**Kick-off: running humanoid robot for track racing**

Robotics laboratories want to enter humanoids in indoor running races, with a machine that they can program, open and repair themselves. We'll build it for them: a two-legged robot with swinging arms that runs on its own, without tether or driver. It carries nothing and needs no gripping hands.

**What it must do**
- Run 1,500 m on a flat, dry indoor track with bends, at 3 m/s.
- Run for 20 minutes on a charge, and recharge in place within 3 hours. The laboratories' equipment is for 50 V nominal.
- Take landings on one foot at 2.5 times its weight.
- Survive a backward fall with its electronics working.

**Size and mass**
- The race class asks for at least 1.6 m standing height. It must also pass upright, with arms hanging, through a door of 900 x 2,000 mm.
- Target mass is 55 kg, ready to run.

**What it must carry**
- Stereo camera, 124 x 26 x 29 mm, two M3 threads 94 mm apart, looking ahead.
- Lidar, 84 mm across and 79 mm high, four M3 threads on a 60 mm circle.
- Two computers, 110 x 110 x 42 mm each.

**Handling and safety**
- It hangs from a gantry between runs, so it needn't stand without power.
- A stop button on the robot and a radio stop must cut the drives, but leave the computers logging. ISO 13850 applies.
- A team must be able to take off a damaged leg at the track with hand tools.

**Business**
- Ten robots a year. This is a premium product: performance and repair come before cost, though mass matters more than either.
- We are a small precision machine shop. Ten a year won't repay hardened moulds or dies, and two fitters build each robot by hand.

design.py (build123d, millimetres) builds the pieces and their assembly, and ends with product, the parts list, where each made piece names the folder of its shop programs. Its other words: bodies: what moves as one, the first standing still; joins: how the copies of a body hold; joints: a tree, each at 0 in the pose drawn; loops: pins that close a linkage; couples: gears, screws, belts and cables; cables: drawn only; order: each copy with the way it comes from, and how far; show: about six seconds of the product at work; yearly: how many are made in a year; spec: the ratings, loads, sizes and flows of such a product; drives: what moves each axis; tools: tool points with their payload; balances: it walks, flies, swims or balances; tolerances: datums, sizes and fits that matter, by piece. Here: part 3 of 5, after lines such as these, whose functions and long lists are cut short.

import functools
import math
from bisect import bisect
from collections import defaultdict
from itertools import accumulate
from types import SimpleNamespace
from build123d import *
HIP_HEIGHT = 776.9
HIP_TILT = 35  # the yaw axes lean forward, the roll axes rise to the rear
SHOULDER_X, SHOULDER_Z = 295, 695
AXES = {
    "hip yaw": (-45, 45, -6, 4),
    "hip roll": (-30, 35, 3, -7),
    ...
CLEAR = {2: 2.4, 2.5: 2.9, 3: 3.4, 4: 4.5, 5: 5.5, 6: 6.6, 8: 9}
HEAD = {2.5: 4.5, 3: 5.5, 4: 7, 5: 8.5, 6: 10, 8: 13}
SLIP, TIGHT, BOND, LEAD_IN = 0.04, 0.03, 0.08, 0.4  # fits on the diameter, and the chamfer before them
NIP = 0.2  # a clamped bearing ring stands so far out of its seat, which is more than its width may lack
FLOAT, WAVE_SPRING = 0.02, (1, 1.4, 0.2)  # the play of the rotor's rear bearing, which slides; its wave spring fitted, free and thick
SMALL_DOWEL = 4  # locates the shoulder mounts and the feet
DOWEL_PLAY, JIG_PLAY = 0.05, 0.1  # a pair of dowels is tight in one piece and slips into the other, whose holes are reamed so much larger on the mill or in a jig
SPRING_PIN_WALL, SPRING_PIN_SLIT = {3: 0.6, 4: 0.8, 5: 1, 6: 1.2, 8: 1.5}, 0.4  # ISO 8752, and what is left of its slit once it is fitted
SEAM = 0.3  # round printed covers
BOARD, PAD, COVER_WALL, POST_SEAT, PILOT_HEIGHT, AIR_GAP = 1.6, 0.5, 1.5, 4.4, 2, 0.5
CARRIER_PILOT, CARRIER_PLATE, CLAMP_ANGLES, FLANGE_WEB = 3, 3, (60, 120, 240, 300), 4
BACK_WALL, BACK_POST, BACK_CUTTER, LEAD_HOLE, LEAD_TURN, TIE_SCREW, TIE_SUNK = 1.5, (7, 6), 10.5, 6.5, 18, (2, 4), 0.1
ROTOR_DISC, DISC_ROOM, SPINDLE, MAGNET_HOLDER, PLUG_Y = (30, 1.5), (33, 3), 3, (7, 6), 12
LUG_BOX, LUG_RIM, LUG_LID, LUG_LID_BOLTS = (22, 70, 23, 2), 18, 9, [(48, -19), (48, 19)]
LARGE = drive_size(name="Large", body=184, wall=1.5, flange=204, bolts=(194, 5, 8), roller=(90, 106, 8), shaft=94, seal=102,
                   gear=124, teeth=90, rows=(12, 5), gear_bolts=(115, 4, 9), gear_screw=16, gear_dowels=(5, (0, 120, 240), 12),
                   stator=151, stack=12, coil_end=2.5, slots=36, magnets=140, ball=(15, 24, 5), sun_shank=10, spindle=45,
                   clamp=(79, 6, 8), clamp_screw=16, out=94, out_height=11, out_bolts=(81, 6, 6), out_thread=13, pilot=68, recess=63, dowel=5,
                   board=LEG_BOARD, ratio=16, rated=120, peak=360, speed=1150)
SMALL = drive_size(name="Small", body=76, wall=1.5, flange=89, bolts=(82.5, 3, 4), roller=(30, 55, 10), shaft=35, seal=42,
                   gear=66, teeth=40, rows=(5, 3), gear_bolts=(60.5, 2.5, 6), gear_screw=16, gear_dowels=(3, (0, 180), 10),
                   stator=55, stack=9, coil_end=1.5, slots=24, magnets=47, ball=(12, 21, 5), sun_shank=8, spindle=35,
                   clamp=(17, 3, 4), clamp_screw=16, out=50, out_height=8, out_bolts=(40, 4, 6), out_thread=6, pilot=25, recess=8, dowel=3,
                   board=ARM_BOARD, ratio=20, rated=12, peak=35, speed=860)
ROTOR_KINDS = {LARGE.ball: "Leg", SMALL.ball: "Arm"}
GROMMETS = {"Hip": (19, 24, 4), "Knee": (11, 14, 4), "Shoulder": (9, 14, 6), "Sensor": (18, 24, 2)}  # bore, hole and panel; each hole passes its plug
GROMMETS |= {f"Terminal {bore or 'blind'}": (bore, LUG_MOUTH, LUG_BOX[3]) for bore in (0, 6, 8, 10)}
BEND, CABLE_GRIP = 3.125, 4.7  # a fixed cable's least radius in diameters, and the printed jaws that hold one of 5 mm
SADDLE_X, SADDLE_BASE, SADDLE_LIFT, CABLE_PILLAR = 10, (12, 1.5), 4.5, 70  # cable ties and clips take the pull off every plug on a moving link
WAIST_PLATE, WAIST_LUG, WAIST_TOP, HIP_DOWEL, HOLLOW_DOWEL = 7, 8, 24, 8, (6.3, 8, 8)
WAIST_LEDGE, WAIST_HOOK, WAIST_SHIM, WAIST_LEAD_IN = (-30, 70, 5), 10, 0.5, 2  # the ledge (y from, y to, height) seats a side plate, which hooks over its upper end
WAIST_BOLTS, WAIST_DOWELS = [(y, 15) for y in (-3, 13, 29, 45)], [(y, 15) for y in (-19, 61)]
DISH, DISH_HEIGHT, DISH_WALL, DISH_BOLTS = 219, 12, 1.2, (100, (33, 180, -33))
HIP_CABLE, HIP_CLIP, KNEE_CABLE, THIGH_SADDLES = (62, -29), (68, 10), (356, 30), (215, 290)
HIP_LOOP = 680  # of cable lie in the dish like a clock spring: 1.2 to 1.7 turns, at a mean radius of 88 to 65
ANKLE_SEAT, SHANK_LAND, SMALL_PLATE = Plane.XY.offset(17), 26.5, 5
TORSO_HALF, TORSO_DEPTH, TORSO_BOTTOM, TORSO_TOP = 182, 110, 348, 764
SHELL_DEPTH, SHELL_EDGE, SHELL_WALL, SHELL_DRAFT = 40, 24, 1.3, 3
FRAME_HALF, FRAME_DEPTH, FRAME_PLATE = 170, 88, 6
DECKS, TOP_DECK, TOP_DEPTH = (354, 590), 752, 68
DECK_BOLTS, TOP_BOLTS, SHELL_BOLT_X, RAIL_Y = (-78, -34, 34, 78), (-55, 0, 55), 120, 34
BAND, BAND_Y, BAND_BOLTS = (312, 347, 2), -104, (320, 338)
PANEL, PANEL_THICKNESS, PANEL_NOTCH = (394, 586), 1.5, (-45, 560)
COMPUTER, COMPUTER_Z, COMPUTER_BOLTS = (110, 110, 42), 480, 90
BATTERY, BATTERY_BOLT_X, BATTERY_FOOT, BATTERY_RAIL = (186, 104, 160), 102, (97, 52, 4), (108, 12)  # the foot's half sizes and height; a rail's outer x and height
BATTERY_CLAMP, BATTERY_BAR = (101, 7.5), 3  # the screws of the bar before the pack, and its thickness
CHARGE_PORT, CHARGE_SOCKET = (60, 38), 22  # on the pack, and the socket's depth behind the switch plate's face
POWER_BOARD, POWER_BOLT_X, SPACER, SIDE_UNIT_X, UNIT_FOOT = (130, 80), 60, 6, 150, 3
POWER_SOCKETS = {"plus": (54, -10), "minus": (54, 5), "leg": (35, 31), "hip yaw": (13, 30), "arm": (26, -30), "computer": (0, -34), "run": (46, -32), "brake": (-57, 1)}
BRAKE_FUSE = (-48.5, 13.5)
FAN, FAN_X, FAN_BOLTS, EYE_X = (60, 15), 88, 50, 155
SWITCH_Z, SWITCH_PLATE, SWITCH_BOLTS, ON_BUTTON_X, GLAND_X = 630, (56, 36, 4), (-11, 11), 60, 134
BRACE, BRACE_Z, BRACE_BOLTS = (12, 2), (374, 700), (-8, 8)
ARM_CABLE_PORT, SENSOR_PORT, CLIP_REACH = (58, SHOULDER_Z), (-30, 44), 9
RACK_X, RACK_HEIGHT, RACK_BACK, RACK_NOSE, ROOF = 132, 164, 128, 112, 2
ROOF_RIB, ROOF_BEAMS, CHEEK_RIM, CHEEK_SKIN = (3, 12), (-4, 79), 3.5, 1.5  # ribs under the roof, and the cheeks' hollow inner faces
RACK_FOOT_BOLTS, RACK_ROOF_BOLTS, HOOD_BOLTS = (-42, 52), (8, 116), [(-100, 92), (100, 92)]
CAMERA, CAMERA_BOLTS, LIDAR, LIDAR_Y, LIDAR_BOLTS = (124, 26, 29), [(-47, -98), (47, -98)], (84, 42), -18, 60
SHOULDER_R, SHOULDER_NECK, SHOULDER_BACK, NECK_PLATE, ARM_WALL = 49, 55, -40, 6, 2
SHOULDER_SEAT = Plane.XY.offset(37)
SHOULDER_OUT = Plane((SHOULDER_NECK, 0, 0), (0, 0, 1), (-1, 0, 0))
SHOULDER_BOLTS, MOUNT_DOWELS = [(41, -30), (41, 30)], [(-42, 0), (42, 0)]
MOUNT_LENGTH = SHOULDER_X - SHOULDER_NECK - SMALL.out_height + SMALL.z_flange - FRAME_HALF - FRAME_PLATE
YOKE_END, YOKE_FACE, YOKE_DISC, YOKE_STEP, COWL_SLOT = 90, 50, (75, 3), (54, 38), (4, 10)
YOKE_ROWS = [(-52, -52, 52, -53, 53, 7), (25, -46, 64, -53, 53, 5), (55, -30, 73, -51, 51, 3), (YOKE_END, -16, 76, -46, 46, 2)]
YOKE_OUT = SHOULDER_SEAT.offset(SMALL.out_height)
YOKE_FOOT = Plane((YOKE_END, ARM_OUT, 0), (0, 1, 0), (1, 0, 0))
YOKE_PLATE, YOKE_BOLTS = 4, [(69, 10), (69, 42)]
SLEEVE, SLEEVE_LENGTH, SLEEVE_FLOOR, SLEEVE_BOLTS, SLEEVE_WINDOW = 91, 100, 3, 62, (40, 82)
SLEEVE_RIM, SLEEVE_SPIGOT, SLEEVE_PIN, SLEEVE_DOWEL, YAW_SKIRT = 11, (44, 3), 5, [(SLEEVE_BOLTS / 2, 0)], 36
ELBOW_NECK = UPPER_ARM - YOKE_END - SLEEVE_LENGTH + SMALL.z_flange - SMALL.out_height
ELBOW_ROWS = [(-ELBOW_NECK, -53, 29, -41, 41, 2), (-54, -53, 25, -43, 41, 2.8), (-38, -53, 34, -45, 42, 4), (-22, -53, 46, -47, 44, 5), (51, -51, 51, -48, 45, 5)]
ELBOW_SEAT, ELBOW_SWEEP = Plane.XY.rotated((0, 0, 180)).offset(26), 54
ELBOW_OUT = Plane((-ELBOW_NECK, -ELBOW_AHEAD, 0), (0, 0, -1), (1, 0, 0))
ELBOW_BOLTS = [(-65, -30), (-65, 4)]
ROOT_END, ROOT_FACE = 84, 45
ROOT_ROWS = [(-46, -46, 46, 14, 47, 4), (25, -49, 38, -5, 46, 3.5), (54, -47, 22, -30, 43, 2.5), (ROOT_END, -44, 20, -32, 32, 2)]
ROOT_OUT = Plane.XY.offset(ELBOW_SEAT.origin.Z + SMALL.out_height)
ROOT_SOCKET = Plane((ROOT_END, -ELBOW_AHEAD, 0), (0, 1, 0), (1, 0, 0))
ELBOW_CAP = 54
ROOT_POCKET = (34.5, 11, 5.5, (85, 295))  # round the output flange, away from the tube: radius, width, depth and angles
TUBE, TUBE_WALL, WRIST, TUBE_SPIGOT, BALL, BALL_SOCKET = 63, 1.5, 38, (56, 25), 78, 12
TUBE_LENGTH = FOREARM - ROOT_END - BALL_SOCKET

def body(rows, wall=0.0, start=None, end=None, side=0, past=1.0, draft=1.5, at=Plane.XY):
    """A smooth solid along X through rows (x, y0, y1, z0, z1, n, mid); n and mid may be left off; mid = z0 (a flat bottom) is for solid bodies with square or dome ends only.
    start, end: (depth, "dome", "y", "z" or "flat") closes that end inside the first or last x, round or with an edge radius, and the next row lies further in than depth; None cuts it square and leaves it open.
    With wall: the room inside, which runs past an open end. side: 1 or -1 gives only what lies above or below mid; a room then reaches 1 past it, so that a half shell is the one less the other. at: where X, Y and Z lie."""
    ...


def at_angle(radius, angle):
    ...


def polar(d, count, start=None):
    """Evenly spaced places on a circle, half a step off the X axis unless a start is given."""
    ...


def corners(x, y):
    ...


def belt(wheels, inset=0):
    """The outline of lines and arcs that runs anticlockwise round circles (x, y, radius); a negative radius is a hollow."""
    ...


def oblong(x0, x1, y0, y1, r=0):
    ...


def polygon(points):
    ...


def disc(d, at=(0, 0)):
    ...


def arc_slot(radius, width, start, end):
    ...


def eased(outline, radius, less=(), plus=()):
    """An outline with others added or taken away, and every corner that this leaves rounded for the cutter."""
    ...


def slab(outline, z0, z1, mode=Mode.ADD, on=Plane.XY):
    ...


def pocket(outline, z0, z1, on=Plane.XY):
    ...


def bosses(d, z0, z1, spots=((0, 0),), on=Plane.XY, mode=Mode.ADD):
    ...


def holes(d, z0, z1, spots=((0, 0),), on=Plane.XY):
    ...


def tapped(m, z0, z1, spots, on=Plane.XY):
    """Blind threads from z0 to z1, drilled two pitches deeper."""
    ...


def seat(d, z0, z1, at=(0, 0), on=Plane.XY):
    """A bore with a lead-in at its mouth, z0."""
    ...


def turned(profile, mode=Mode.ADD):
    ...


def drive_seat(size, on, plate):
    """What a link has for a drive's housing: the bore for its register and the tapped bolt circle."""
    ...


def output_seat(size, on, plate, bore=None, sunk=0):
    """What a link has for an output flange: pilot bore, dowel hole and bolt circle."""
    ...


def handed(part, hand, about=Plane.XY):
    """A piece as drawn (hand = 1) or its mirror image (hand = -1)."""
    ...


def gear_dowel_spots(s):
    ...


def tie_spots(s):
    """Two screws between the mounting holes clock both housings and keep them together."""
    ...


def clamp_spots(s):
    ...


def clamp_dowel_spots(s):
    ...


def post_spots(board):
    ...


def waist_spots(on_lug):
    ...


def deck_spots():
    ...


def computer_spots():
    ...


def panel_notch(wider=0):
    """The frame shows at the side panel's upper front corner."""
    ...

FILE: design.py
def make_side_plate():
    """X is the robot's Y and Y its height. The foot follows the tilt of the cradle, and sits with its hook on a waist bracket's ledge."""
    low, high, ledge = WAIST_LEDGE
    toe, throat, hook, heel = waist_spots([(low, ledge), (high, ledge), (high, ledge - WAIST_HOOK), (high + 15, ledge - WAIST_HOOK)])
    top, shoulder = TOP_DECK + FRAME_PLATE, Plane((0, SHOULDER_Z, 0))
    outline = [(BAND_Y, toe[1]), toe, throat, hook, heel, (FRAME_DEPTH, heel[1]), (FRAME_DEPTH, 715), (TOP_DEPTH, 738), (TOP_DEPTH, top + 2),
               (-TOP_DEPTH, top + 2), (-TOP_DEPTH, 738), (-FRAME_DEPTH, 715), (-FRAME_DEPTH, BAND[1] - 1), (BAND_Y, BAND[1] - 1)]
    with BuildPart() as plate:
        slab(eased(polygon(outline), 3), 0, FRAME_PLATE)
        pocket(polygon(waist_spots([(high - 4, ledge - 4), (high, ledge - 4), (high, ledge), (high - 4, ledge)])), 0, FRAME_PLATE)
        pocket(eased(polygon(waist_spots([(high - 4, ledge - 4), (high, ledge - 4), (high, ledge + 2), (high - 4, ledge + 2)])), 1.5), 0, FRAME_PLATE)  # clears the ledge's edge
        for low, high in ((PANEL[0] + 2, COMPUTER_Z - 50), (COMPUTER_Z - 40, COMPUTER_Z + 40), (COMPUTER_Z + 50, PANEL[1] - 2)):
            pocket(eased(oblong(-75, 75, low, high), 8, less=[panel_notch(2)]), 0, FRAME_PLATE)
        for window in ((-75, -4, DECKS[0] + 13, PANEL[0] - 8), (-75, 75, DECKS[1] + 16, 644), (-77, -50, 654, 712), (50, 75, 654, 680)):
            pocket(oblong(*window, 6), 0, FRAME_PLATE)
        holes(SMALL.body + 0.5, 0, FRAME_PLATE, on=shoulder)
        holes(CLEAR[3], 0, FRAME_PLATE, polar(SMALL.bolts[0], 4), shoulder)
        holes(SMALL_DOWEL + JIG_PLAY, 0, FRAME_PLATE, MOUNT_DOWELS, shoulder)
        holes(CLEAR[3], 0, FRAME_PLATE, deck_spots() + computer_spots())
        holes(5, 0, FRAME_PLATE, waist_spots(WAIST_BOLTS))
        holes(HIP_DOWEL, 0, FRAME_PLATE, waist_spots(WAIST_DOWELS))
        holes(GROMMETS["Shoulder"][1], 0, FRAME_PLATE, [ARM_CABLE_PORT])
        tapped(3, FRAME_DEPTH, FRAME_DEPTH - 8, [(SWITCH_Z + z, FRAME_PLATE / 2) for z in SWITCH_BOLTS], Plane.YZ)
        for way in (1, -1):
            tapped(3, way * FRAME_DEPTH, way * (FRAME_DEPTH - 8), [(z, FRAME_PLATE / 2) for x, z in brace_spots() if x > 0], Plane.YZ)
        tapped(3, BAND_Y, BAND_Y + 8, [(z, FRAME_PLATE / 2) for z in BAND_BOLTS], Plane.YZ)
    return plate.part


def deck_ends(spots):
    for side in (-1, 1):
        tapped(3, side * FRAME_HALF, side * (FRAME_HALF - 8), [(y, FRAME_PLATE / 2) for y in spots], Plane.YZ)


def make_deck():
    """Floor and shelf: a frame with two rails for the equipment and four ears for the shells"""
    reach = TORSO_DEPTH - SHELL_WALL
    ears = [oblong(x - 9, x + 9, -reach, reach) for x in (-SHELL_BOLT_X, SHELL_BOLT_X)]
    with BuildPart() as deck:
        slab(eased(oblong(-FRAME_HALF, FRAME_HALF, -FRAME_DEPTH, FRAME_DEPTH), 3, plus=ears), 0, FRAME_PLATE)
        for low, high in ((7 - FRAME_DEPTH, -RAIL_Y - 7), (7 - RAIL_Y, RAIL_Y - 7), (RAIL_Y + 7, FRAME_DEPTH - 7)):
            pocket(oblong(12 - FRAME_HALF, FRAME_HALF - 12, low, high, 10), 0, FRAME_PLATE)
        holes(3, 0, FRAME_PLATE, corners(POWER_BOLT_X, RAIL_Y) + corners(SIDE_UNIT_X, RAIL_Y) + [(0, -RAIL_Y), (0, RAIL_Y)])
        holes(4, 0, FRAME_PLATE, corners(BATTERY_BOLT_X, RAIL_Y))
        deck_ends(DECK_BOLTS)
        for side in (-1, 1):
            tapped(3, side * reach, side * (reach - 8), [(x, FRAME_PLATE / 2) for x in (-SHELL_BOLT_X, SHELL_BOLT_X)], Plane.XZ)
    return deck.part


def fan_spots():
    return [(side * FAN_X + x, y) for side in (-1, 1) for x, y in ((-FAN_BOLTS / 2, -FAN_BOLTS / 2), (FAN_BOLTS / 2, FAN_BOLTS / 2))]


def rack_spots(rows):
    return [(side * RACK_X, y) for side in (-1, 1) for y in rows]

def make_top_deck():
    """Closes the torso, and carries the lidar and the rack."""
    with BuildPart() as deck:
        slab(oblong(-FRAME_HALF, FRAME_HALF, -TOP_DEPTH, TOP_DEPTH, 2), 0, FRAME_PLATE)
        pocket(oblong(8 - RACK_X, RACK_X - 8, 6 - TOP_DEPTH, TOP_DEPTH - 6, 9), 0, FRAME_PLATE - 2)
        for x, y in corners(EYE_X - 6, (TOP_DEPTH + 9) / 2):
            pocket(oblong(x - 10, x + 10, y - 23.5, y + 23.5, 9), 0, FRAME_PLATE - 2)
        holes(11, 0, FRAME_PLATE, [(side * FAN_X + x, y) for side in (-1, 1) for x, y in polar(FAN[0] - 16, 11)])  # too small for a finger
        holes(CLEAR[3], 0, FRAME_PLATE, fan_spots() + rack_spots(RACK_FOOT_BOLTS) + [(x, y + LIDAR_Y) for x, y in polar(LIDAR_BOLTS, 4)])
        holes(CLEAR[8], 0, FRAME_PLATE, [(-EYE_X, 0), (EYE_X, 0)])
        holes(GROMMETS["Sensor"][1], 0, FRAME_PLATE, [SENSOR_PORT])
        deck_ends(TOP_BOLTS)
    return deck.part


def make_waist_band():
    half = FRAME_HALF + FRAME_PLATE
    with BuildPart() as band:
        slab(oblong(-half - 2, half + 2, BAND[0], BAND[1], 3), 0, BAND[2])
        holes(CLEAR[3], 0, BAND[2], [(side * (half - FRAME_PLATE / 2), z) for side in (-1, 1) for z in BAND_BOLTS])
    return band.part


def switch_spots():
    return [(side * (FRAME_HALF + FRAME_PLATE / 2), SWITCH_Z + z) for side in (-1, 1) for z in SWITCH_BOLTS]


def brace_spots():
    return [(side * (FRAME_HALF + FRAME_PLATE / 2), z + step) for side in (-1, 1) for z in BRACE_Z for step in BRACE_BOLTS]


def make_torso_brace():
    """A cross under each shell keeps the frame from racking sideways. The switch plate lies on the rear one"""
    (width, thickness), (low, high), x, end = BRACE, BRACE_Z, FRAME_HALF + FRAME_PLATE / 2, BRACE_BOLTS[-1] + 5
    slope, middle, inner, outer, tail = (high - low) / (2 * x), (low + high) / 2, x - 4, x + 4, SWITCH_Z - SWITCH_PLATE[1] / 2
    half, rise = width / 2 * math.hypot(1, slope), slope * inner
    edge = [(0, middle - half), (inner, middle - rise - half), (inner, low - end), (outer, low - end), (outer, middle - rise + half), (inner, middle - rise + half),
            (half / slope, middle), (inner, middle + rise - half), (inner, tail), (outer, tail), (outer, high + end), (inner, high + end), (inner, middle + rise + half), (0, middle + half)]
    with BuildPart() as brace:
        slab(eased(polygon(edge + [(-u, v) for u, v in edge[-2:0:-1]]), 2), 0, thickness)
        holes(CLEAR[3], 0, thickness, brace_spots() + switch_spots())
    return brace.part


def make_switch_plate():
    """Spans the frame's back with both buttons, the charge socket and the legs' glands"""
    (middle, ends, thickness), half = SWITCH_PLATE, FRAME_HALF + FRAME_PLATE + 1
    edge = [(-half, ends / 2), (-ON_BUTTON_X, middle / 2), (ON_BUTTON_X, middle / 2), (half, ends / 2)]
    with BuildPart() as plate:
        slab(eased(polygon([(way * x, SWITCH_Z + way * y) for way in (1, -1) for x, y in edge]), 3), 0, thickness)
        holes(22.5, 0, thickness, [(x, SWITCH_Z) for x in (-ON_BUTTON_X, 0, ON_BUTTON_X)])  # IEC 60947 panel holes
        holes(20.5, 0, thickness, [(-GLAND_X, SWITCH_Z), (GLAND_X, SWITCH_Z)])
        for x in (side * (ON_BUTTON_X + GLAND_X) / 2 for side in (-1, 1)):
            pocket(oblong(x - 20, x + 20, SWITCH_Z - 13, SWITCH_Z + 13, 6), 0, thickness)
        holes(CLEAR[3], 0, thickness, switch_spots())
    return plate.part


def shell_form(wall, below=0, deeper=0):
    """The outside (wall = 0) or the inside of a torso shell. Y is the height and Z points out of the torso."""
    rim, grow = TORSO_DEPTH - SHELL_DEPTH - deeper, deeper * math.tan(math.radians(SHELL_DRAFT)) - wall
    with BuildPart() as form:
        extrude(Plane.XY.offset(rim) * oblong(-TORSO_HALF - grow, TORSO_HALF + grow, TORSO_BOTTOM - below, TORSO_TOP + grow), TORSO_DEPTH - wall - rim, taper=SHELL_DRAFT)
        fillet([e for e in form.edges() if e.center().Z > rim + 1], SHELL_EDGE - wall)
    return form.part


def shell_spots():
    return [(x, z + FRAME_PLATE / 2) for x in (-SHELL_BOLT_X, SHELL_BOLT_X) for z in DECKS]


def make_torso_shell(back):
    """Chest and back come off one forming tool; the back has holes round the buttons, the charge socket and the glands."""
    outside, inside = shell_form(0, 2 * SHELL_EDGE), shell_form(SHELL_WALL, 2 * SHELL_EDGE)
    with BuildPart() as shell:
        add(outside)
        add(inside, mode=Mode.SUBTRACT)
        pocket(oblong(-2 * TORSO_HALF, 2 * TORSO_HALF, 0, TORSO_BOTTOM), 0, 2 * TORSO_DEPTH)
        holes(CLEAR[3] + 0.4, 0, TORSO_DEPTH, shell_spots())
        if back:
            holes(32, 0, TORSO_DEPTH, [(0, SWITCH_Z)])
            holes(25, 0, TORSO_DEPTH, [(x, SWITCH_Z) for x in (-GLAND_X, -ON_BUTTON_X, ON_BUTTON_X, GLAND_X)])
    return shell.part


def make_side_panel():
    with BuildPart() as panel:
        slab(eased(oblong(-TOP_DEPTH - 1, TOP_DEPTH + 1, *PANEL), 3, less=[panel_notch()]), 0, PANEL_THICKNESS)
        holes(CLEAR[3], 0, PANEL_THICKNESS, computer_spots())
    return panel.part


def make_rack_cheek(hand):
    """X is the robot's Y and Y the height over the top deck. Its inner face is hollow."""
    outline = [(-54, 0), (64, 0), (70, 22), (RACK_BACK, 112), (RACK_BACK, RACK_HEIGHT), (-4, RACK_HEIGHT), (-4, 122), (-50, 122), (-44, 34)]
    windows = [eased(polygon(window), 5) for window in ([(-18, 14), (34, 14), (34, 58), (-14, 58)], [(-14, 72), (40, 72), (30, 108), (-6, 100)], [(62, 66), (108, 122), (108, 148), (52, 148)])]
    threads_stay, cutter = [disc(26, (y, z)) for rows, z in ((RACK_FOOT_BOLTS, 3), (RACK_ROOF_BOLTS, RACK_HEIGHT - 3)) for y in rows], 3.2
    centres = Face(polygon(outline).outer_wire().offset_2d(-CHEEK_RIM - cutter)).cut(*(Face(w.outer_wire().offset_2d(CHEEK_RIM + cutter)) for w in windows), *threads_stay)
    with BuildPart() as cheek:
        slab(eased(polygon(outline), 3), 0, FRAME_PLATE)
        for window in windows:
            pocket(window, 0, FRAME_PLATE)
        for face in centres.faces():
            pocket(Face(face.outer_wire().offset_2d(cutter), [wire.offset_2d(-cutter) for wire in face.inner_wires()]), CHEEK_SKIN, FRAME_PLATE)
        tapped(3, 0, -8, [(y, FRAME_PLATE / 2) for y in RACK_FOOT_BOLTS], Plane.XZ)
        tapped(3, -RACK_HEIGHT, 8 - RACK_HEIGHT, [(y, FRAME_PLATE / 2) for y in RACK_ROOF_BOLTS], Plane.XZ)
    return handed(cheek.part, hand)


def make_rack_roof():
    """Two ribs run beside the camera and back to two beams, which span the cheeks."""
    (rib, deep), (front, back), r = ROOF_RIB, ROOF_BEAMS, 6
    half, nose, span = RACK_X + 6, CAMERA[0] / 2 + 0.5 + rib, RACK_X - FRAME_PLATE / 2 - 0.5
    frame = eased(oblong(-span, span, front, back), r, plus=[oblong(-nose, nose, -2 * RACK_NOSE, 0)])
    with BuildPart() as roof:
        slab(eased(polygon([(-nose, -RACK_NOSE), (nose, -RACK_NOSE), (nose + 10, -30), (half, front), (half, RACK_BACK), (-half, RACK_BACK), (-half, front), (-nose - 10, -30)]), r), 0, ROOF)
        slab((frame & oblong(-half, half, r - RACK_NOSE, RACK_BACK)).face(), -deep, 0)
        pocket(oblong(rib - nose, nose - rib, -2 * RACK_NOSE, front, r), -deep, 0)
        pocket(oblong(rib + r - nose, nose - rib - r, CAMERA_BOLTS[0][1] + 24, front - r, r), 0, ROOF)
        for x0, x1 in ((rib - span, -nose), (rib - nose, nose - rib), (nose, span - rib)):
            pocket(oblong(x0, x1, front + rib, back - rib, r), -deep, ROOF)
        pocket(oblong(HOOD_BOLTS[0][0] + 2 * r, HOOD_BOLTS[1][0] - 2 * r, back + r, RACK_BACK - 2 * r, r), 0, ROOF)
        holes(CLEAR[3], 0, ROOF, rack_spots(RACK_ROOF_BOLTS) + CAMERA_BOLTS + HOOD_BOLTS)
    return roof.part


def make_rack_hood():
    """Closes the back of the rack. z = 0 is the roof's underside."""
    half, lug = RACK_X - FRAME_PLATE / 2 - 0.5, HOOD_BOLTS[-1][0]
    section_points = [(80, 0), (80, -6), (RACK_BACK - 3.5, -6), (RACK_BACK - 3.5, -51.5), (60.7, 12 - RACK_HEIGHT), (62.5, 12 - RACK_HEIGHT), (RACK_BACK - 2, -52), (RACK_BACK - 2, 0)]
    with BuildPart() as hood:
        slab(polygon(section_points), -half, half, on=Plane.YZ)
        for x0, x1 in ((-2 * half, -lug - 6), (6 - lug, lug - 6), (lug + 6, 2 * half)):
            pocket(oblong(x0, x1, 70, RACK_BACK - 7, 6), -6, 0)
        holes(4, -6, 0, HOOD_BOLTS)
    return hood.part


def fuse_spot(name, side):
    """A fuse holder stands in line with its plug's plus pin."""
    x, y = POWER_SOCKETS[name]
    return side * (x + 3.6), y - math.copysign(16, y)


def make_power_board():
    with BuildPart() as pcb:
        slab(oblong(-POWER_BOARD[0] / 2, POWER_BOARD[0] / 2, -POWER_BOARD[1] / 2, POWER_BOARD[1] / 2, 3), 0, BOARD)
        holes(3.2, 0, BOARD, corners(POWER_BOLT_X, RAIL_Y))
        holes(2.4, 0, BOARD, [fuse_spot(name, side) for name in ("hip yaw", "arm") for side in (-1, 1)] + [BRAKE_FUSE])
    return pcb.part


def make_battery():
    (x, y, h), (foot_x, foot_y, foot) = BATTERY, BATTERY_FOOT
    with BuildPart() as battery:
        slab(oblong(-x / 2, x / 2, -y / 2, y / 2, 8), 0, h)
        slab(oblong(-foot_x, foot_x, -foot_y, foot_y, 1), 0, foot)
        slab(oblong(50, 80, -10, 10, 2), h, h + 10)  # socket
        bosses(16, h, h + 10, [CHARGE_PORT])
    return battery.part


def make_battery_rail(hand):
    """The pack's foot slides in under its lip as far as the stop. A bar across both rails' front ends presses the pack home"""
    (foot_x, foot_y, foot), (outer, height), inner = BATTERY_FOOT, BATTERY_RAIL, BATTERY[0] / 2 + 0.5
    with BuildPart() as rail:
        slab(oblong(inner, outer, NIP - foot_y, foot_y + 6), 0, height)
        pocket(polygon([(0, -foot_y), (foot_x + 1.2, -foot_y), (foot_x + 0.2, 3 - foot_y), (foot_x + 0.2, foot_y), (0, foot_y)]), 0, foot + 0.2)
        holes(CLEAR[4], 0, height, corners(BATTERY_BOLT_X, RAIL_Y))
        holes(HEAD[4] + 0.7, foot + 2, height, corners(BATTERY_BOLT_X, RAIL_Y))
        holes(4, foot_y - 8, foot_y, [BATTERY_CLAMP], Plane.XZ)
    return handed(rail.part, hand, Plane.YZ)


def make_battery_bar():
    """Holds the pack in its rails when the robot falls forward"""
    (x, half), reach = BATTERY_CLAMP, BATTERY_RAIL[0]
    with BuildPart() as bar:
        slab(oblong(-reach, reach, -half, half, 2), 0, BATTERY_BAR)
        holes(CLEAR[3], 0, BATTERY_BAR, [(-x, 0), (x, 0)])
    return bar.part


def make_rail_unit(width, height, corner, m):
    """Contactor, converter, fuse holder, stop receiver, brake resistor and inertial unit: a case on a foot that spans the deck's rails."""
    with BuildPart() as unit:
        slab(oblong(-width / 2, width / 2, 8 - RAIL_Y, RAIL_Y - 8, corner), 0, height)
        slab(oblong(-9, 9, -RAIL_Y - 6, RAIL_Y + 6, 3), 0, UNIT_FOOT)
        holes(CLEAR[m], 0, UNIT_FOOT, [(0, -RAIL_Y), (0, RAIL_Y)])
    return unit.part


def make_computer():
    x, y, h = COMPUTER
    with BuildPart() as computer:
        slab(oblong(-x / 2, x / 2, -y / 2, y / 2, 6), 0, h)
        with Locations((0, 0, h)), GridLocations(12, 1, 8, 1):
            Box(7, y, 16, mode=Mode.SUBTRACT)
        holes(3, 0, 8, corners(COMPUTER_BOLTS / 2, COMPUTER_BOLTS / 2))
    return computer.part


def make_fan():
    side, h = FAN
    with BuildPart() as fan:
        slab(oblong(-side / 2, side / 2, -side / 2, side / 2, 4), -h, 0)
        holes(side - 4, -h, 0)
        bosses(26, -h, 0)
        with Locations((0, 0, -h / 2)), PolarLocations(20, 7):
            Box(18, 1, 13, rotation=(40, 0, 0))
        holes(CLEAR[3], -h, 0, corners(FAN_BOLTS / 2, FAN_BOLTS / 2))
    return fan.part


def make_depth_camera():
    x, y, h = CAMERA
    with BuildPart() as camera:
        slab(oblong(-x / 2, x / 2, -h, 0, 9), -y / 2, y / 2, on=Plane.XZ)
        holes(11, y / 2 - 1, y / 2, [(k, -h / 2) for k in (-47, -12, 14, 47)], Plane.XZ)
        holes(3, -7, 0, [(k, 0) for k, _ in CAMERA_BOLTS])
    return camera.part


def make_lidar():
    d, h = LIDAR
    with BuildPart() as lidar:
        turned([(0, 0), (d, 0), (d, h, 3), (0, h)])
        with Locations((0, 0, h)):
            Sphere(d / 2 - 5)
        holes(3, 0, 8, polar(LIDAR_BOLTS, 4))
    return lidar.part


def make_stop_button():
    with BuildPart() as button:
        turned([(0, -40), (22, -40), (22, 0), (29, 0), (29, 20), (18, 20), (18, 27), (30, 27), (30, 36, 4), (0, 36)])
    return button.part


def make_on_button():
    with BuildPart() as button:
        turned([(0, -30), (22, -30), (22, 0), (29, 0), (29, 11, 1), (21, 11), (21, 15, 1), (0, 15)])
    return button.part


def make_charge_socket():
    """With its cap on."""
    with BuildPart() as inlet:
        turned([(0, -CHARGE_SOCKET), (22, -CHARGE_SOCKET), (22, 0), (28, 0), (28, 3), (20, 3), (20, 10), (23, 10), (23, 24, 1), (0, 24)])
    return inlet.part


def make_grommet(bore, hole, panel):
    """Without a bore it is blind."""
    mouth = (0.8,) * (0 < bore < hole - 2)
    with BuildPart() as ring:
        turned([(bore, 1.5, *mouth), (hole + 4, 1.5, 0.8), (hole + 4, 0), (hole, 0), (hole, -panel), (hole + 2, -panel), (hole, -panel - 1.5), (bore, -panel - 1.5, *mouth)])
    return ring.part


def make_gland():
    """M20 cable gland, closed on the leg's cable."""
    with BuildPart() as gland:
        turned([(10, -10), (20, -10), (20, 4), (22, 4), (22, 26, 4), (10, 26)])
        slab(polygon(polar(27.7, 6)), 0, 4)
        holes(10, 0, 4)
    return gland.part


def make_cable_clip(d, m=3, reach=CLIP_REACH):
    """P-clip. The cable runs along Y, reach from the screw."""
    half = (m + 5) / 2
    with BuildPart() as clip:
        slab(oblong(-reach, 5, -half, half), 0, 2)
        bosses(d + 2, -half, half, [(-reach, d / 2 + 1.2)], Plane.XZ)
        holes(d, -half, half, [(-reach, d / 2 + 1.2)], Plane.XZ)
        holes(CLEAR[m], 0, 2)
    return clip.part


def make_cable_saddle(d):
    """Bonded tie mount with its tie. The cable runs along X."""
    side, thickness = SADDLE_BASE
    with BuildPart() as saddle:
        slab(oblong(-side / 2, side / 2, -side / 2, side / 2, 1), 0, thickness)
        bosses(2 * SADDLE_LIFT - 2, -1.5, 1.5, [(0, SADDLE_LIFT)], Plane.YZ)
        holes(d, -1.5, 1.5, [(0, SADDLE_LIFT)], Plane.YZ)
    return saddle.part


# ---- Arms
def shoulder_mount_profile():
    bore = SMALL.body + 0.5
    return [(bore, 0), (SLEEVE, 0, LEAD_IN), (SLEEVE, MOUNT_LENGTH, LEAD_IN), (bore, MOUNT_LENGTH, LEAD_IN), (bore, MOUNT_LENGTH - SLEEVE_RIM),
            (SLEEVE - 4, MOUNT_LENGTH - SLEEVE_RIM), (SLEEVE - 4, SLEEVE_RIM), (bore, SLEEVE_RIM)]


def make_shoulder_mount():
    """The black drum that holds the shoulder pitch drive off the torso."""
    spots = polar(SMALL.bolts[0], 4)
    with BuildPart() as mount:
        turned(shoulder_mount_profile())
        tapped(3, 0, 8, spots)
        holes(SMALL_DOWEL, 0, 7, MOUNT_DOWELS)
        tapped(3, MOUNT_LENGTH, MOUNT_LENGTH - 8, spots)
    return mount.part


def shoulder_outline():
    return belt([(0, 0, SHOULDER_R), (SHOULDER_NECK - 4, -31, 4), (SHOULDER_NECK - 4, 31, 4)])


def make_shoulder_bracket():
    """Turns with the pitch drive and holds the roll drive. X points to the torso and Z forward."""
    z, half = SHOULDER_SEAT.origin.Z, SMALL.out / 2 + 1
    with BuildPart() as bracket:
        slab(shoulder_outline(), z, z + SMALL_PLATE)
        slab(oblong(SHOULDER_NECK - NECK_PLATE, SHOULDER_NECK, -half, half), -half, z)
        drive_seat(SMALL, SHOULDER_SEAT, SMALL_PLATE)
        output_seat(SMALL, SHOULDER_OUT, NECK_PLATE)
        holes(3, z, z + SMALL_PLATE, SHOULDER_BOLTS)
    return bracket.part


def cover_bolts(spots, z):
    """Deep counterbores for the screws that draw a printed cover against the face at z."""
    holes(CLEAR[3], -100, z, spots)
    holes(HEAD[3] + 0.7, -100, z - 5, spots)


def make_shoulder_cover():
    z, half = SHOULDER_SEAT.origin.Z, SMALL.out / 2 + 1 + SEAM
    with BuildPart() as cover:
        slab(shoulder_outline(), SHOULDER_BACK, z)
        fillet(cover.edges().group_by(Axis.Z)[0], 3)
        holes(2 * (SHOULDER_R - ARM_WALL), SHOULDER_BACK + ARM_WALL, z)
        bosses(9, SHOULDER_BACK + ARM_WALL, z, SHOULDER_BOLTS)
        holes(SMALL.flange + 2, SHOULDER_BACK + ARM_WALL, z)
        pocket(oblong(SHOULDER_NECK - NECK_PLATE - SEAM, SHOULDER_NECK, -half, half), -half, z)
        pocket(oblong(0, SHOULDER_NECK, 2 - half, half - 2), -half, z)
        holes(30, SHOULDER_BACK, z)  # cables
        cover_bolts(SHOULDER_BOLTS, z)
    return cover.part


@functools.cache
def yoke_skin(wall=0):
    """The top of the left upper arm: X down the arm, Y outward, Z forward."""
    return body(YOKE_ROWS, wall, start=(-YOKE_ROWS[0][0], "z"), draft=0)


def yoke_parting(gap=0):
    """What the cowl takes of the skin, seen from the side."""
    (x, z), cheek, foot = YOKE_STEP, YOKE_OUT.origin.Z - gap, YOKE_END - NECK_PLATE - gap
    return polygon([(-100, -100), (foot, -100), (foot, z), (x - gap, z), (x - gap, cheek), (-100, cheek)])


def make_arm_yoke(hand):
    """The round face with six screws, and the foot that carries the sleeve."""
    skin = yoke_skin()
    with BuildPart() as yoke:
        add(skin)
        pocket(yoke_parting(), -100, 100, Plane.XZ)
        pocket(oblong(-100, 100, -100, 100), YOKE_FACE, 100)
        bosses(YOKE_DISC[0], YOKE_FACE, YOKE_FACE + YOKE_DISC[1])
        output_seat(SMALL, YOKE_OUT, YOKE_PLATE, bore=3, sunk=10)
        holes(4, -NECK_PLATE, 0, polar(SLEEVE_BOLTS, 4), YOKE_FOOT)
        seat(SLEEVE_SPIGOT[0], 0, -NECK_PLATE, on=YOKE_FOOT)
        holes(SLEEVE_PIN, -NECK_PLATE, 0, SLEEVE_DOWEL, YOKE_FOOT)
        tapped(3, YOKE_STEP[1], YOKE_STEP[1] + 6.5, YOKE_BOLTS)
    return handed(yoke.part, hand)


def printed_shell(skin, spots):
    """A skin hollowed to its wall, with two posts along Z."""
    outside, inside = skin(), skin(ARM_WALL)
    with BuildPart() as hollow:
        add(inside)
        holes(10, -100, 100, spots)
    with BuildPart() as shell:
        add(outside)
        add(hollow.part, mode=Mode.SUBTRACT)
    return shell.part


@functools.cache
def arm_cowl():
    shell, cheek = printed_shell(yoke_skin, YOKE_BOLTS), YOKE_OUT.origin.Z
    with BuildPart() as cowl:
        add(shell)
        slab(yoke_parting(SEAM), -100, 100, Mode.INTERSECT, Plane.XZ)
        holes(2 * SHOULDER_R + 2, SHOULDER_BACK - 1, cheek)
        pocket(polygon([(0, 0), (-14, 100), (-100, 100), (-100, -100), (72, -100), (49, -10)]), SHOULDER_BACK - 1, cheek)  # the shoulder's neck swings here
        pocket(oblong(-100, COWL_SLOT[0], SHOULDER_BACK - 0.5, 100, COWL_SLOT[1]), -100, 0, Plane.XZ)  # the slot on top, with its round corner
        pocket(oblong(0, 100, -100, 14), YOKE_STEP[1], cheek)
        holes(24, -100, 0)  # cables
        cover_bolts(YOKE_BOLTS, YOKE_STEP[1])
    return cowl.part


def make_arm_cowl(hand):
    """Wraps the shoulder's drum from outside and behind."""
    return handed(arm_cowl(), hand)


def sleeve_profile():
    c, bore, spigot, way_through, end = LEAD_IN, SMALL.body + 0.5, SLEEVE_SPIGOT[0] - SLIP, SLEEVE_SPIGOT[0] - 4, -SLEEVE_SPIGOT[1]
    return [(way_through, end), (spigot, end, c), (spigot, 0), (SLEEVE, 0, c), (SLEEVE, SLEEVE_LENGTH, c), (bore, SLEEVE_LENGTH, c), (bore, SLEEVE_LENGTH - SLEEVE_RIM),
            (SLEEVE - 4, SLEEVE_LENGTH - SLEEVE_RIM), (SLEEVE - 4, SLEEVE_FLOOR + 2), (bore, SLEEVE_FLOOR + 2), (bore, SLEEVE_FLOOR), (way_through, SLEEVE_FLOOR)]


def make_arm_sleeve():
    """The upper arm's tube. The black yaw drive shows through windows in front, behind and outside."""
    wide, long = SLEEVE_WINDOW
    with BuildPart() as sleeve:
        turned(sleeve_profile())
        pocket(oblong(-wide / 2, wide / 2, 8, 8 + long, 7), -SLEEVE, SLEEVE, Plane.XZ)
        pocket(oblong(-8, 8, 12, 4 + long, 7), 0, SLEEVE, Plane.YZ)
        holes(CLEAR[4], 0, SLEEVE_FLOOR, polar(SLEEVE_BOLTS, 4))
        holes(SLEEVE_PIN, 0, SLEEVE_FLOOR, SLEEVE_DOWEL)
        tapped(3, SLEEVE_LENGTH, SLEEVE_LENGTH - 8, polar(SMALL.bolts[0], 4))
    return sleeve.part


@functools.cache
def elbow_skin(wall=0):
    """The right elbow: X down the arm, Y forward, Z outward."""
    return body(ELBOW_ROWS, wall, end=(ELBOW_ROWS[-1][0], "z"), draft=0)


def elbow_parting(gap=0):
    return oblong(NECK_PLATE - ELBOW_NECK + gap, 100, -100, ELBOW_SEAT.origin.Z)


def make_elbow_bracket(hand):
    """Turns with the arm yaw drive and holds the elbow drive."""
    skin, z = elbow_skin(), ELBOW_SEAT.origin.Z
    with BuildPart() as bracket:
        add(skin)
        pocket(elbow_parting(), -100, 100, Plane.XZ)
        pocket(belt([(0, 0, ELBOW_SWEEP), (100, -ELBOW_SWEEP, 30), (60, 60, 30), (-45, 50, 32)]), z + SMALL_PLATE, 100)  # the forearm swings here
        drive_seat(SMALL, ELBOW_SEAT, SMALL_PLATE)
        output_seat(SMALL, ELBOW_OUT, NECK_PLATE)
        tapped(3, z, z + 6.5, ELBOW_BOLTS)
    return handed(bracket.part, hand)


@functools.cache
def elbow_cover():
    shell = printed_shell(elbow_skin, ELBOW_BOLTS)
    with BuildPart() as cover:
        add(shell)
        slab(elbow_parting(SEAM), -100, 100, Mode.INTERSECT, Plane.XZ)
        holes(12, 38, 100, [(-52, -18)], Plane.XZ)  # cable
        holes(3, -100, 0, polar(24, 6))
        cover_bolts(ELBOW_BOLTS, ELBOW_SEAT.origin.Z)
    return cover.part


def make_elbow_cover(hand):
    return handed(elbow_cover(), hand)


def make_forearm_root(hand):
    """Flows from the disc on the elbow drive into the forearm's tube."""
    skin, z = body(ROOT_ROWS, start=(-ROOT_ROWS[0][0], "z"), draft=0), ROOT_OUT.origin.Z
    with BuildPart() as root:
        add(skin)
        pocket(eased(polygon([(-100, -100), (40, -100), (40, 0), (110, 80), (-100, 80)]), 10, plus=[disc(2 * ELBOW_SWEEP).rotate(Axis.Z, 180)]), -100, z)
        pocket(oblong(-100, 100, -100, 100), ROOT_FACE, 100)
        holes(ELBOW_CAP, z + NECK_PLATE, ROOT_FACE)
        radius, width, depth, span = ROOT_POCKET
        pocket(arc_slot(radius, width, *span), z, z + depth)
        output_seat(SMALL, ROOT_OUT, NECK_PLATE)
        holes(2.5, z, z + NECK_PLATE, polar(SMALL.out_bolts[0], 3))
        seat(TUBE_SPIGOT[0], 0, -TUBE_SPIGOT[1] - 1, on=ROOT_SOCKET)
    return handed(root.part, hand)


def make_elbow_cap():
    """The black disc over the forearm's screws."""
    h, spots = ROOT_FACE + 2.5 - ROOT_OUT.origin.Z - NECK_PLATE, polar(SMALL.out_bolts[0], 3)
    with BuildPart() as cap:
        turned([(0, 0), (ELBOW_CAP - 2 * SEAM, 0, LEAD_IN), (ELBOW_CAP - 2 * SEAM, h, 1), (0, h)])
        holes(HEAD[4] + 1.5, 0, 5, polar(SMALL.out_bolts[0], 6))
        holes(26, 0, h - 2)
        holes(CLEAR[2.5], 0, h, spots)
        holes(HEAD[2.5] + 0.7, 5, h, spots)
    return cap.part


def forearm_profile():
    (spigot, depth), walls = TUBE_SPIGOT, 2 * TUBE_WALL
    return [(spigot - walls, -depth), (spigot - BOND, -depth, LEAD_IN), (spigot - BOND, 0), (TUBE, 0), (WRIST, TUBE_LENGTH - 34), (WRIST, TUBE_LENGTH, LEAD_IN),
            (WRIST - walls, TUBE_LENGTH), (WRIST - walls, 160), (WRIST + 2.5, 160), (spigot - walls, 57)]


def make_forearm_tube():
    with BuildPart() as tube:
        turned(forearm_profile())
    return tube.part


def make_hand_ball():
    with BuildPart() as ball:
        Sphere(BALL / 2)
        Sphere(BALL / 2 - 3, mode=Mode.SUBTRACT)
        bosses(WRIST + 4, -BALL / 2 - 6, 2 - BALL_SOCKET)
        holes(WRIST - 6, -BALL, 0)
        holes(WRIST + 0.4, -BALL, -BALL_SOCKET)
    return ball.part


# ---- The robot put together: every copy with its body, joins and step of assembly
PLACES, PIECES, BODIES = defaultdict(list), {}, {"torso": []}
JOINS, JOINTS, COUPLES, LOOPS, DRIVES, TOOLS, CABLES, ORDER = ([] for _ in range(8))
FLIP = Rot(180, 0, 0)
TORSO = Pos(0, 0, HIP_HEIGHT)
PELVIS = TORSO * Rot(HIP_TILT, 0, 0)
LIMB = Plane((0, 0, 0), (0, 0, -1), (-1, 0, 0)).location  # X down, Y forward, Z to the robot's right
SIDES = {-1: "right", 1: "left"}
STEEL_DENSITY = 0.0078  # g a mm3
SCREW_KINDS = {"Screw": "ISO4762", "Button screw": "ISO7380", "Countersunk screw": "ISO10642", "Set screw": "ISO4026"}


def point(place, at=(0, 0, 0)):
    return [round(v, 4) for v in (place * Pos(*at)).position]


def way(place, along=(0, 0, 1)):
    return [round(v, 7) for v in ((place * Pos(*along)).position - place.position).normalized()]


def seen(plane, hand=1):
    """Where a plane of a piece lies in that piece, or in its mirror image."""
    return Plane(*(Vector(v.X, v.Y, hand * v.Z) for v in (plane.origin, plane.x_dir, plane.z_dir))).location


def stride(axis, side):
    return AXES[axis][2 + (side > 0)]


def put(name, on, place):
    PLACES[name].append(place)
    copy = f"{name}-{len(PLACES[name])}"
    BODIES.setdefault(on, []).append(copy)
    return copy


def step(steps, what, toward, travel):
    steps.append({"put": [what] if isinstance(what, str) else what, "from": way(toward), "travel": round(travel)})
    return what


def then(entry, move, further=0):
    """Adds a second straight move to a step's way."""
    entry["path"] = [list(Vector(entry.pop("from")) * (entry.pop("travel") + further)), list(move)]


def fit(steps, name, on, place, travel, toward=None):
    """Puts one copy, which comes along its own Z unless another frame's is given."""
    return step(steps, put(name, on, place), toward or place, travel)


def group(name, steps):
    ORDER.append({"group": name, "steps": steps})
    return f"@{name}"


def join(a, b, how):
    JOINS.append([a, b, how])


def screws(steps, m, length, on, place, spots, z=0, kind="Screw"):
    """Screws whose heads bear on the level z of a frame. Each is set with medium thread locker, which isn't listed as a join"""
    name = f"{kind} M{m}x{length}"
    PIECES[name] = {"bought": f"{SCREW_KINDS[kind]} M{m}x{length}", "finish": "blackened steel"}
    step(steps, [put(name, on, place * Pos(x, y, z)) for x, y in spots], place, length + 1)


def dowels(steps, d, length, on, place, spots, z, tight_in):
    name = f"Dowel {d}x{length}"
    PIECES[name] = {"bought": f"ISO2338 {d}x{length}"}
    for pin in step(steps, [put(name, on, place * Pos(x, y, z)) for x, y in spots], place, length):
        join(pin, tight_in, "press")  # m6 in a reamed hole, with retaining compound; both are drawn at the nominal size


def spring_pins(steps, d, length, on, place, spots, z, *tight_in):
    """They take a torque about their middle without play, and give where the holes of two pieces miss each other. Their slits lie along their circle, in line with the load."""
    name, wall, middle = f"Spring pin {d}x{length}", SPRING_PIN_WALL[d], sum((Vector(p) for p in spots), Vector()) / len(spots)
    grams = round(math.pi * (d - wall) * wall * length * STEEL_DENSITY, 1)
    PIECES[name] = {"bought": f"slotted spring pin ISO 8752 {d} x {length}", "grams": grams, "finish": "blackened steel", "material": "spring steel"}
    pins = step(steps, [put(name, on, place * Plane((x, y, z), Vector(x, y) - middle, (0, 0, 1)).location) for x, y in spots], place, length)
    for pin in pins:
        for piece in tight_in:
            join(pin, piece, "press")
    return pins


def hinge(name, on, moves, place, span=None):
    JOINTS.append({"name": name, "type": "hinge", "on": on, "moves": moves, "at": point(place), "axis": way(place), **({"range": span} if span else {})})


def axis(name, side, on, moves, place, along):
    """A driven axis through a frame's origin. Gives that frame as the stride turns it."""
    angle = stride(name, side)
    hinge(f"{SIDES[side]} {name}", on, moves, place * Plane((0, 0, 0), z_dir=along).location, [limit - angle for limit in AXES[name][:2]])
    return place * Location((0, 0, 0), along, angle)


def bearing(steps, name, outer_on, inner_on, place, travel, toward=None):
    return step(steps, [put(f"{name} outer ring", outer_on, place), put(f"{name} inner ring", inner_on, place)], toward or place, travel)


def grommet(steps, name, on, place):
    """A split grommet, pushed into its hole from the side that the frame's Z points to."""
    fit(steps, f"{name} grommet", on, place, GROMMETS[name][2] + 4)


def cable(d, *runs, finish="black rubber"):
    """A cable along runs of (body, frame, point, point, ...)."""
    stops = [(on, Vector(point(place, at))) for on, place, *spots in runs for at in spots]
    legs = [b - a for (_, a), (_, b) in zip(stops, stops[1:])]
    ways = [(a + b).normalized() for a, b in zip(legs[:1] + legs, legs + legs[-1:])]
    CABLES.append({"d": d, "finish": finish, "through": [[on, list(at), list(to)] for (on, at), to in zip(stops, ways)]})


def bent(d, *corners_passed, least=BEND):
    """A cable's way along straight runs, with an arc of its least radius at each corner."""
    stops, radius = [Vector(p) for p in corners_passed], least * d
    spots = stops[:1]
    for a, b, c in zip(stops, stops[1:], stops[2:]):
        come, go = (b - a).normalized(), (c - b).normalized()
        turn = math.radians(come.get_angle(go))
        start, inward, count = b - come * radius * math.tan(turn / 2), (go - come * come.dot(go)).normalized(), math.ceil(turn / 0.5)
        arc = [start + (come * math.sin(turn * k / count) + inward * (1 - math.cos(turn * k / count))) * radius for k in range(count + 1)]
        spots += arc[(start - spots[-1]).dot(come) < 2:]
    return [tuple(p) for p in spots[:len(spots) - ((stops[-1] - spots[-1]).length < 2)] + stops[-1:]]


def clip(steps, d, on, place, length, kind="Screw"):
    """A P-clip and its screw."""
    fit(steps, f"Cable clip {d}", on, place, 20)
    screws(steps, 3, length, on, place, [(0, 0)], 2, kind)

def pillar_clips(steps, on, seat_place, spot, cables):
    """A pillar behind a drive's plugs, with a clip for the incoming cable and one for the onward."""
    foot = seat_place * FLIP * Pos(*spot)
    fit(steps, "Cable pillar", on, foot, 8)
    for k, d in enumerate(cables):
        fit(steps, f"Pillar clip {d}", on, foot * Pos(0, 0, CABLE_PILLAR + 2 * k) * Rot(0, 0, 180 * k - 90), 15)
    screws(steps, 5, 12, on, foot, [(0, 0)], CABLE_PILLAR + 2 * len(cables))


def wire_drive(s, on, place):
    """The sleeved phase leads and the thermistor's pair run straight back from the coils, outside the rotor's reach, and are soldered into the board."""
    start, back, radius, pad = s.z_stack - s.coil_end, place * FLIP, s.coils / 2, s.board.leads[0] / 2
    for angle, d in zip((*s.board.phases, s.board.sensor), (*[s.board.leads[2]] * 3, 1.5)):
        stations = [(radius, 0, -start), (pad, 0, -s.z_board)]
        if s is LARGE:  # its coils lie outside the board, so the leads arch over the board's edge
            top = BOARD - s.z_board
            stations = [(radius, LEAD_TURN, -start), (radius, LEAD_TURN, -s.z_back), (radius - 2.5, LEAD_TURN - 2, top + 7),
                        ((radius + pad) / 2, LEAD_TURN / 2, top + 11), (pad + 1.5, 2.5, top + 7), (pad, 0, top)]
        cable(d, (on, back, *[(*at_angle(r, angle + turn), z) for r, turn, z in stations]))


def close_terminals(steps, s, on, place, cables):
    """Once the ring lugs are screwed down: a grommet for the incoming and the onward cable, blind where there is none, and the lid."""
    rim = place * FLIP * Pos(0, 0, BOARD + LUG_RIM - s.z_board)
    for d, which in zip(cables, ("in", "on")):
        fit(steps, f"Terminal {d or 'blind'} grommet", on, rim * Pos(*s.board.sockets[which]) * Rot(0, 90, 0), 12, rim)
    fit(steps, "Terminal lid", on, rim, 12)
    screws(steps, 3, 14, on, rim, LUG_LID_BOLTS, LUG_LID, "Button screw")


def inserts(steps, on, host, places):
    for place in places:
        join(fit(steps, "Insert M3", on, place, 10), host, "press")  # melted in with a hot tip


def build_drive(s, joint, on, moves, place, out, turns=None, cover=None, ties=(), wired=()):
    """Builds a drive on the bench. place is its mounting face, out its output face, turns the hinge of its flange,
    ties the cables tied to its cover, and wired those that are connected there and then."""
    steps, n, kind, rotor, back = [], s.name, ROTOR_KINDS[s.ball], f"{joint} rotor", place * FLIP
    flange_place, reach = out * Pos(0, 0, -s.out_height), -s.z_cover
    (circle, m, count), (_, clamp, dowel) = s.gear_bolts, s.clamp
    front = fit(steps, f"{n} front housing", on, place, reach)
    roller = bearing(steps, f"{n} output bearing", on, moves, place * Pos(0, 0, s.z_gear), reach, back)
    gears = step(steps, [put(f"{n} ring gear", on, place), put(f"{n} planet carrier", moves, flange_place), put(f"{n} sun gear", rotor, place)], back, reach)
    spring_pins(steps, s.gear_dowels[0], s.gear_dowels[2], on, place, gear_dowel_spots(s), s.z_ears, front, gears[0])  # the pilot centres the ring
    screws(steps, m, s.gear_screw, on, place, polar(circle, count), s.z_gear_head)
    carrier_pins = spring_pins(steps, dowel, dowel + 6, moves, flange_place, clamp_dowel_spots(s), s.z_gear - CARRIER_PLATE, gears[1])
    join(fit(steps, f"{n} lip seal", on, place, 10), front, "press")
    aside, spindle_end = [], s.z_magnet + MAGNET_HOLDER[1] / 2
    flange = fit(aside, f"{n} output flange", moves, flange_place, reach)
    dowels(aside, s.dowel, 12 if s.dowel == 5 else 10, moves, out, [(s.out_bolts[0] / 2, 0)], -s.dowel - 2, flange)
    spindle = fit(aside, f"Encoder spindle {s.spindle}", moves, flange_place * Pos(0, 0, spindle_end), 12, back)
    step(steps, group(f"{joint} output", aside), place, reach)
    for pin in carrier_pins:
        join(pin, flange, "press")  # against a sleeve that backs the carrier
    screws(steps, clamp, s.clamp_screw, moves, flange_place, clamp_spots(s), s.z_clamp_head)
    nose = bearing(steps, f"{kind} rotor bearing", moves, rotor, place * Pos(0, 0, s.z_end), 20, back)
    aside = []
    hub = fit(aside, f"{n} rotor hub", rotor, place, reach)
    magnets = fit(aside, f"{n} rotor magnets", rotor, place, 20)
    step(steps, group(f"{joint} magnets and hub", aside), back, reach)
    tail = bearing(steps, f"{kind} rotor bearing", on, rotor, place * Pos(0, 0, s.z_wall - s.ball[2]), 10, back)
    aside = []
    rear = fit(aside, f"{n} rear housing", on, place, reach)
    stator = fit(aside, f"{n} stator", on, place, reach)  # its leads are drawn through the back in plain sight
    fit(aside, f"{kind} wave spring", on, place * Pos(0, 0, s.z_wall - s.ball[2] - WAVE_SPRING[0]), reach)
    step(steps, group(f"{joint} stator and housing", aside), back, reach)
    screws(steps, *TIE_SCREW, on, place, tie_spots(s), -TIE_SUNK, "Countersunk screw")
    join(fit(steps, f"{kind} rotor disc", rotor, place * Pos(0, 0, s.z_disc), 10, back), hub, "glue")
    join(fit(steps, "Encoder magnet", moves, flange_place * Pos(0, 0, s.z_magnet), 12, back), spindle, "glue")
    fit(steps, f"{s.board.name} thermal pad", on, back * Pos(0, 0, -s.z_back), 10)
    fit(steps, f"{s.board.name} driver board", on, back * Pos(0, 0, -s.z_board), 10)
    lid = fit(steps, cover or f"{n} drive cover", on, place, 30, back)
    if s.board.terminals:
        inserts(steps, on, lid, [back * Pos(x, y, BOARD + LUG_RIM - s.z_board) for x, y in LUG_LID_BOLTS])
    screws(steps, 3, 12, on, back, post_spots(s.board), BOARD + POST_SEAT - s.z_board)
    for d, (_, y) in zip(ties, s.board.sockets.values()):
        join(fit(steps, f"Cable saddle {d}", on, back * Pos(SADDLE_X, y, -s.z_cover), 45), lid, "glue")
    if wired:
        close_terminals(steps, s, on, place, wired)
    for a, b in ((roller[0], front), (roller[1], flange), (nose[0], gears[1]), (nose[1], hub), (tail[1], hub)):
        join(a, b, "glue")  # retaining compound, which sets with the drive closed, and lets go when warmed
    join(rear, front, "press")
    join(stator, rear, "glue")
    join(magnets, hub, "glue")
    join(gears[2], hub, "press")
    join(spindle, flange, "glue")  # a sleeve on the flange's journal centres it while the compound sets
    driven = next(j for j in JOINTS if j["name"] == (turns or joint))
    JOINTS.append({"name": rotor, "type": "hinge", "on": on, "moves": rotor, "at": point(place), "axis": driven["axis"]})
    COUPLES.append({"follows": rotor, "drive": driven["name"], "ratio": s.ratio, "between": [gears[2], gears[1]], "unit": True})
    # A rod pulls harder near its dead points, and its pins set the limit: the knee has its peak from 27 to 117 degrees and the
    # ankle within 40; beyond that the controller tapers it, never below the rated torque. One figure stands for the whole range
    DRIVES.append({"joint": joint, "by": [stator, magnets], "rated": s.rated, "peak": s.peak, "speed": s.speed, "brake": False})
    wire_drive(s, on, place)
    return group(f"{joint} drive", steps)


def mount_drive(steps, s, drive, on, place, length, travel):
    """Sets a drive on its seat from behind, and screws it down."""
    circle, m, count = s.bolts
    step(steps, drive, place * FLIP, travel)
    screws(steps, m, length, on, place * FLIP, polar(circle, count), -s.z_flange)


def bolt_output(steps, s, on, out, plate, length):
    circle, m, count = s.out_bolts
    screws(steps, m, length, on, out, polar(circle, count), plate)


def socket(s, which, out=0, along=0):
    """Where a cable leaves its plug or the terminal box on a drive, or a point so far out from there and along X. Upright sockets take angled plugs."""
    x, y = s.board.sockets[which]
    boxed = s.board.terminals and which != "ankle"
    return x + along, -y, (s.z_cover - SADDLE_LIFT if s.board.window else s.z_board - BOARD - LUG_RIM if boxed else s.z_board - 5) - out


def outlet(name, side=1, above=24):
    """Where a cable leaves its plug or lug on the power board."""
    x, y = POWER_SOCKETS[name]
    return side * x, y, DECKS[1] + above


def past_saddle(which):
    """From a small drive's plug through the tie on its cover."""
    return [socket(SMALL, which, out, along) for out, along in ((0, -3), (0, -10), (0, -19), (3, -27))]


def coil(*stations):
    """A cable's way round an axis, through stations (angle, radius, z)."""
    steps = [(a, b, math.ceil(abs(b[0] - a[0]) / 25) or 1) for a, b in zip(stations, stations[1:])]
    between = [[u + (v - u) * k / count for u, v in zip(a, b)] for a, b, count in steps for k in range(count)]
    return [(*at_angle(radius, angle), z) for angle, radius, z in (*between, stations[-1])]


def hip_loop(start, z):
    """The clock spring from the dish's clip at the angle start to the thigh's, with the slack that its length leaves it."""
    def stations(slack):
        (radius, end), clear = HIP_CLIP, HIP_CLIP[0] + 11
        return [(start, DISH_BOLTS[0] - CLIP_REACH), (start - 5, DISH_BOLTS[0] - CLIP_REACH), (start - 30, slack + 15), (start - 60, slack + 9), (end + 415, slack + 9),
                (end + 368, clear), (end + 325, clear), (end + 275, slack), (end + 55, slack), (end + 8, radius), (end, radius), (end - 8, radius)]

    tight, wide = (sum(math.radians(a - b) * (p + q) / 2 for (a, p), (b, q) in zip(run, run[1:])) for run in map(stations, (0, 1)))
    return coil(*[(angle, radius, z) for angle, radius in stations((HIP_LOOP - tight) / (wide - tight))])


def past_flange(which, y):
    """The corners of a cable's way from a large drive's terminal box round its housing, to the notch in its flange at y."""
    (x, start, level), r = socket(LARGE, which), LARGE.bolts[0] / 2
    return (x - 8, start, level), (r, start, level), (r, y, -10)
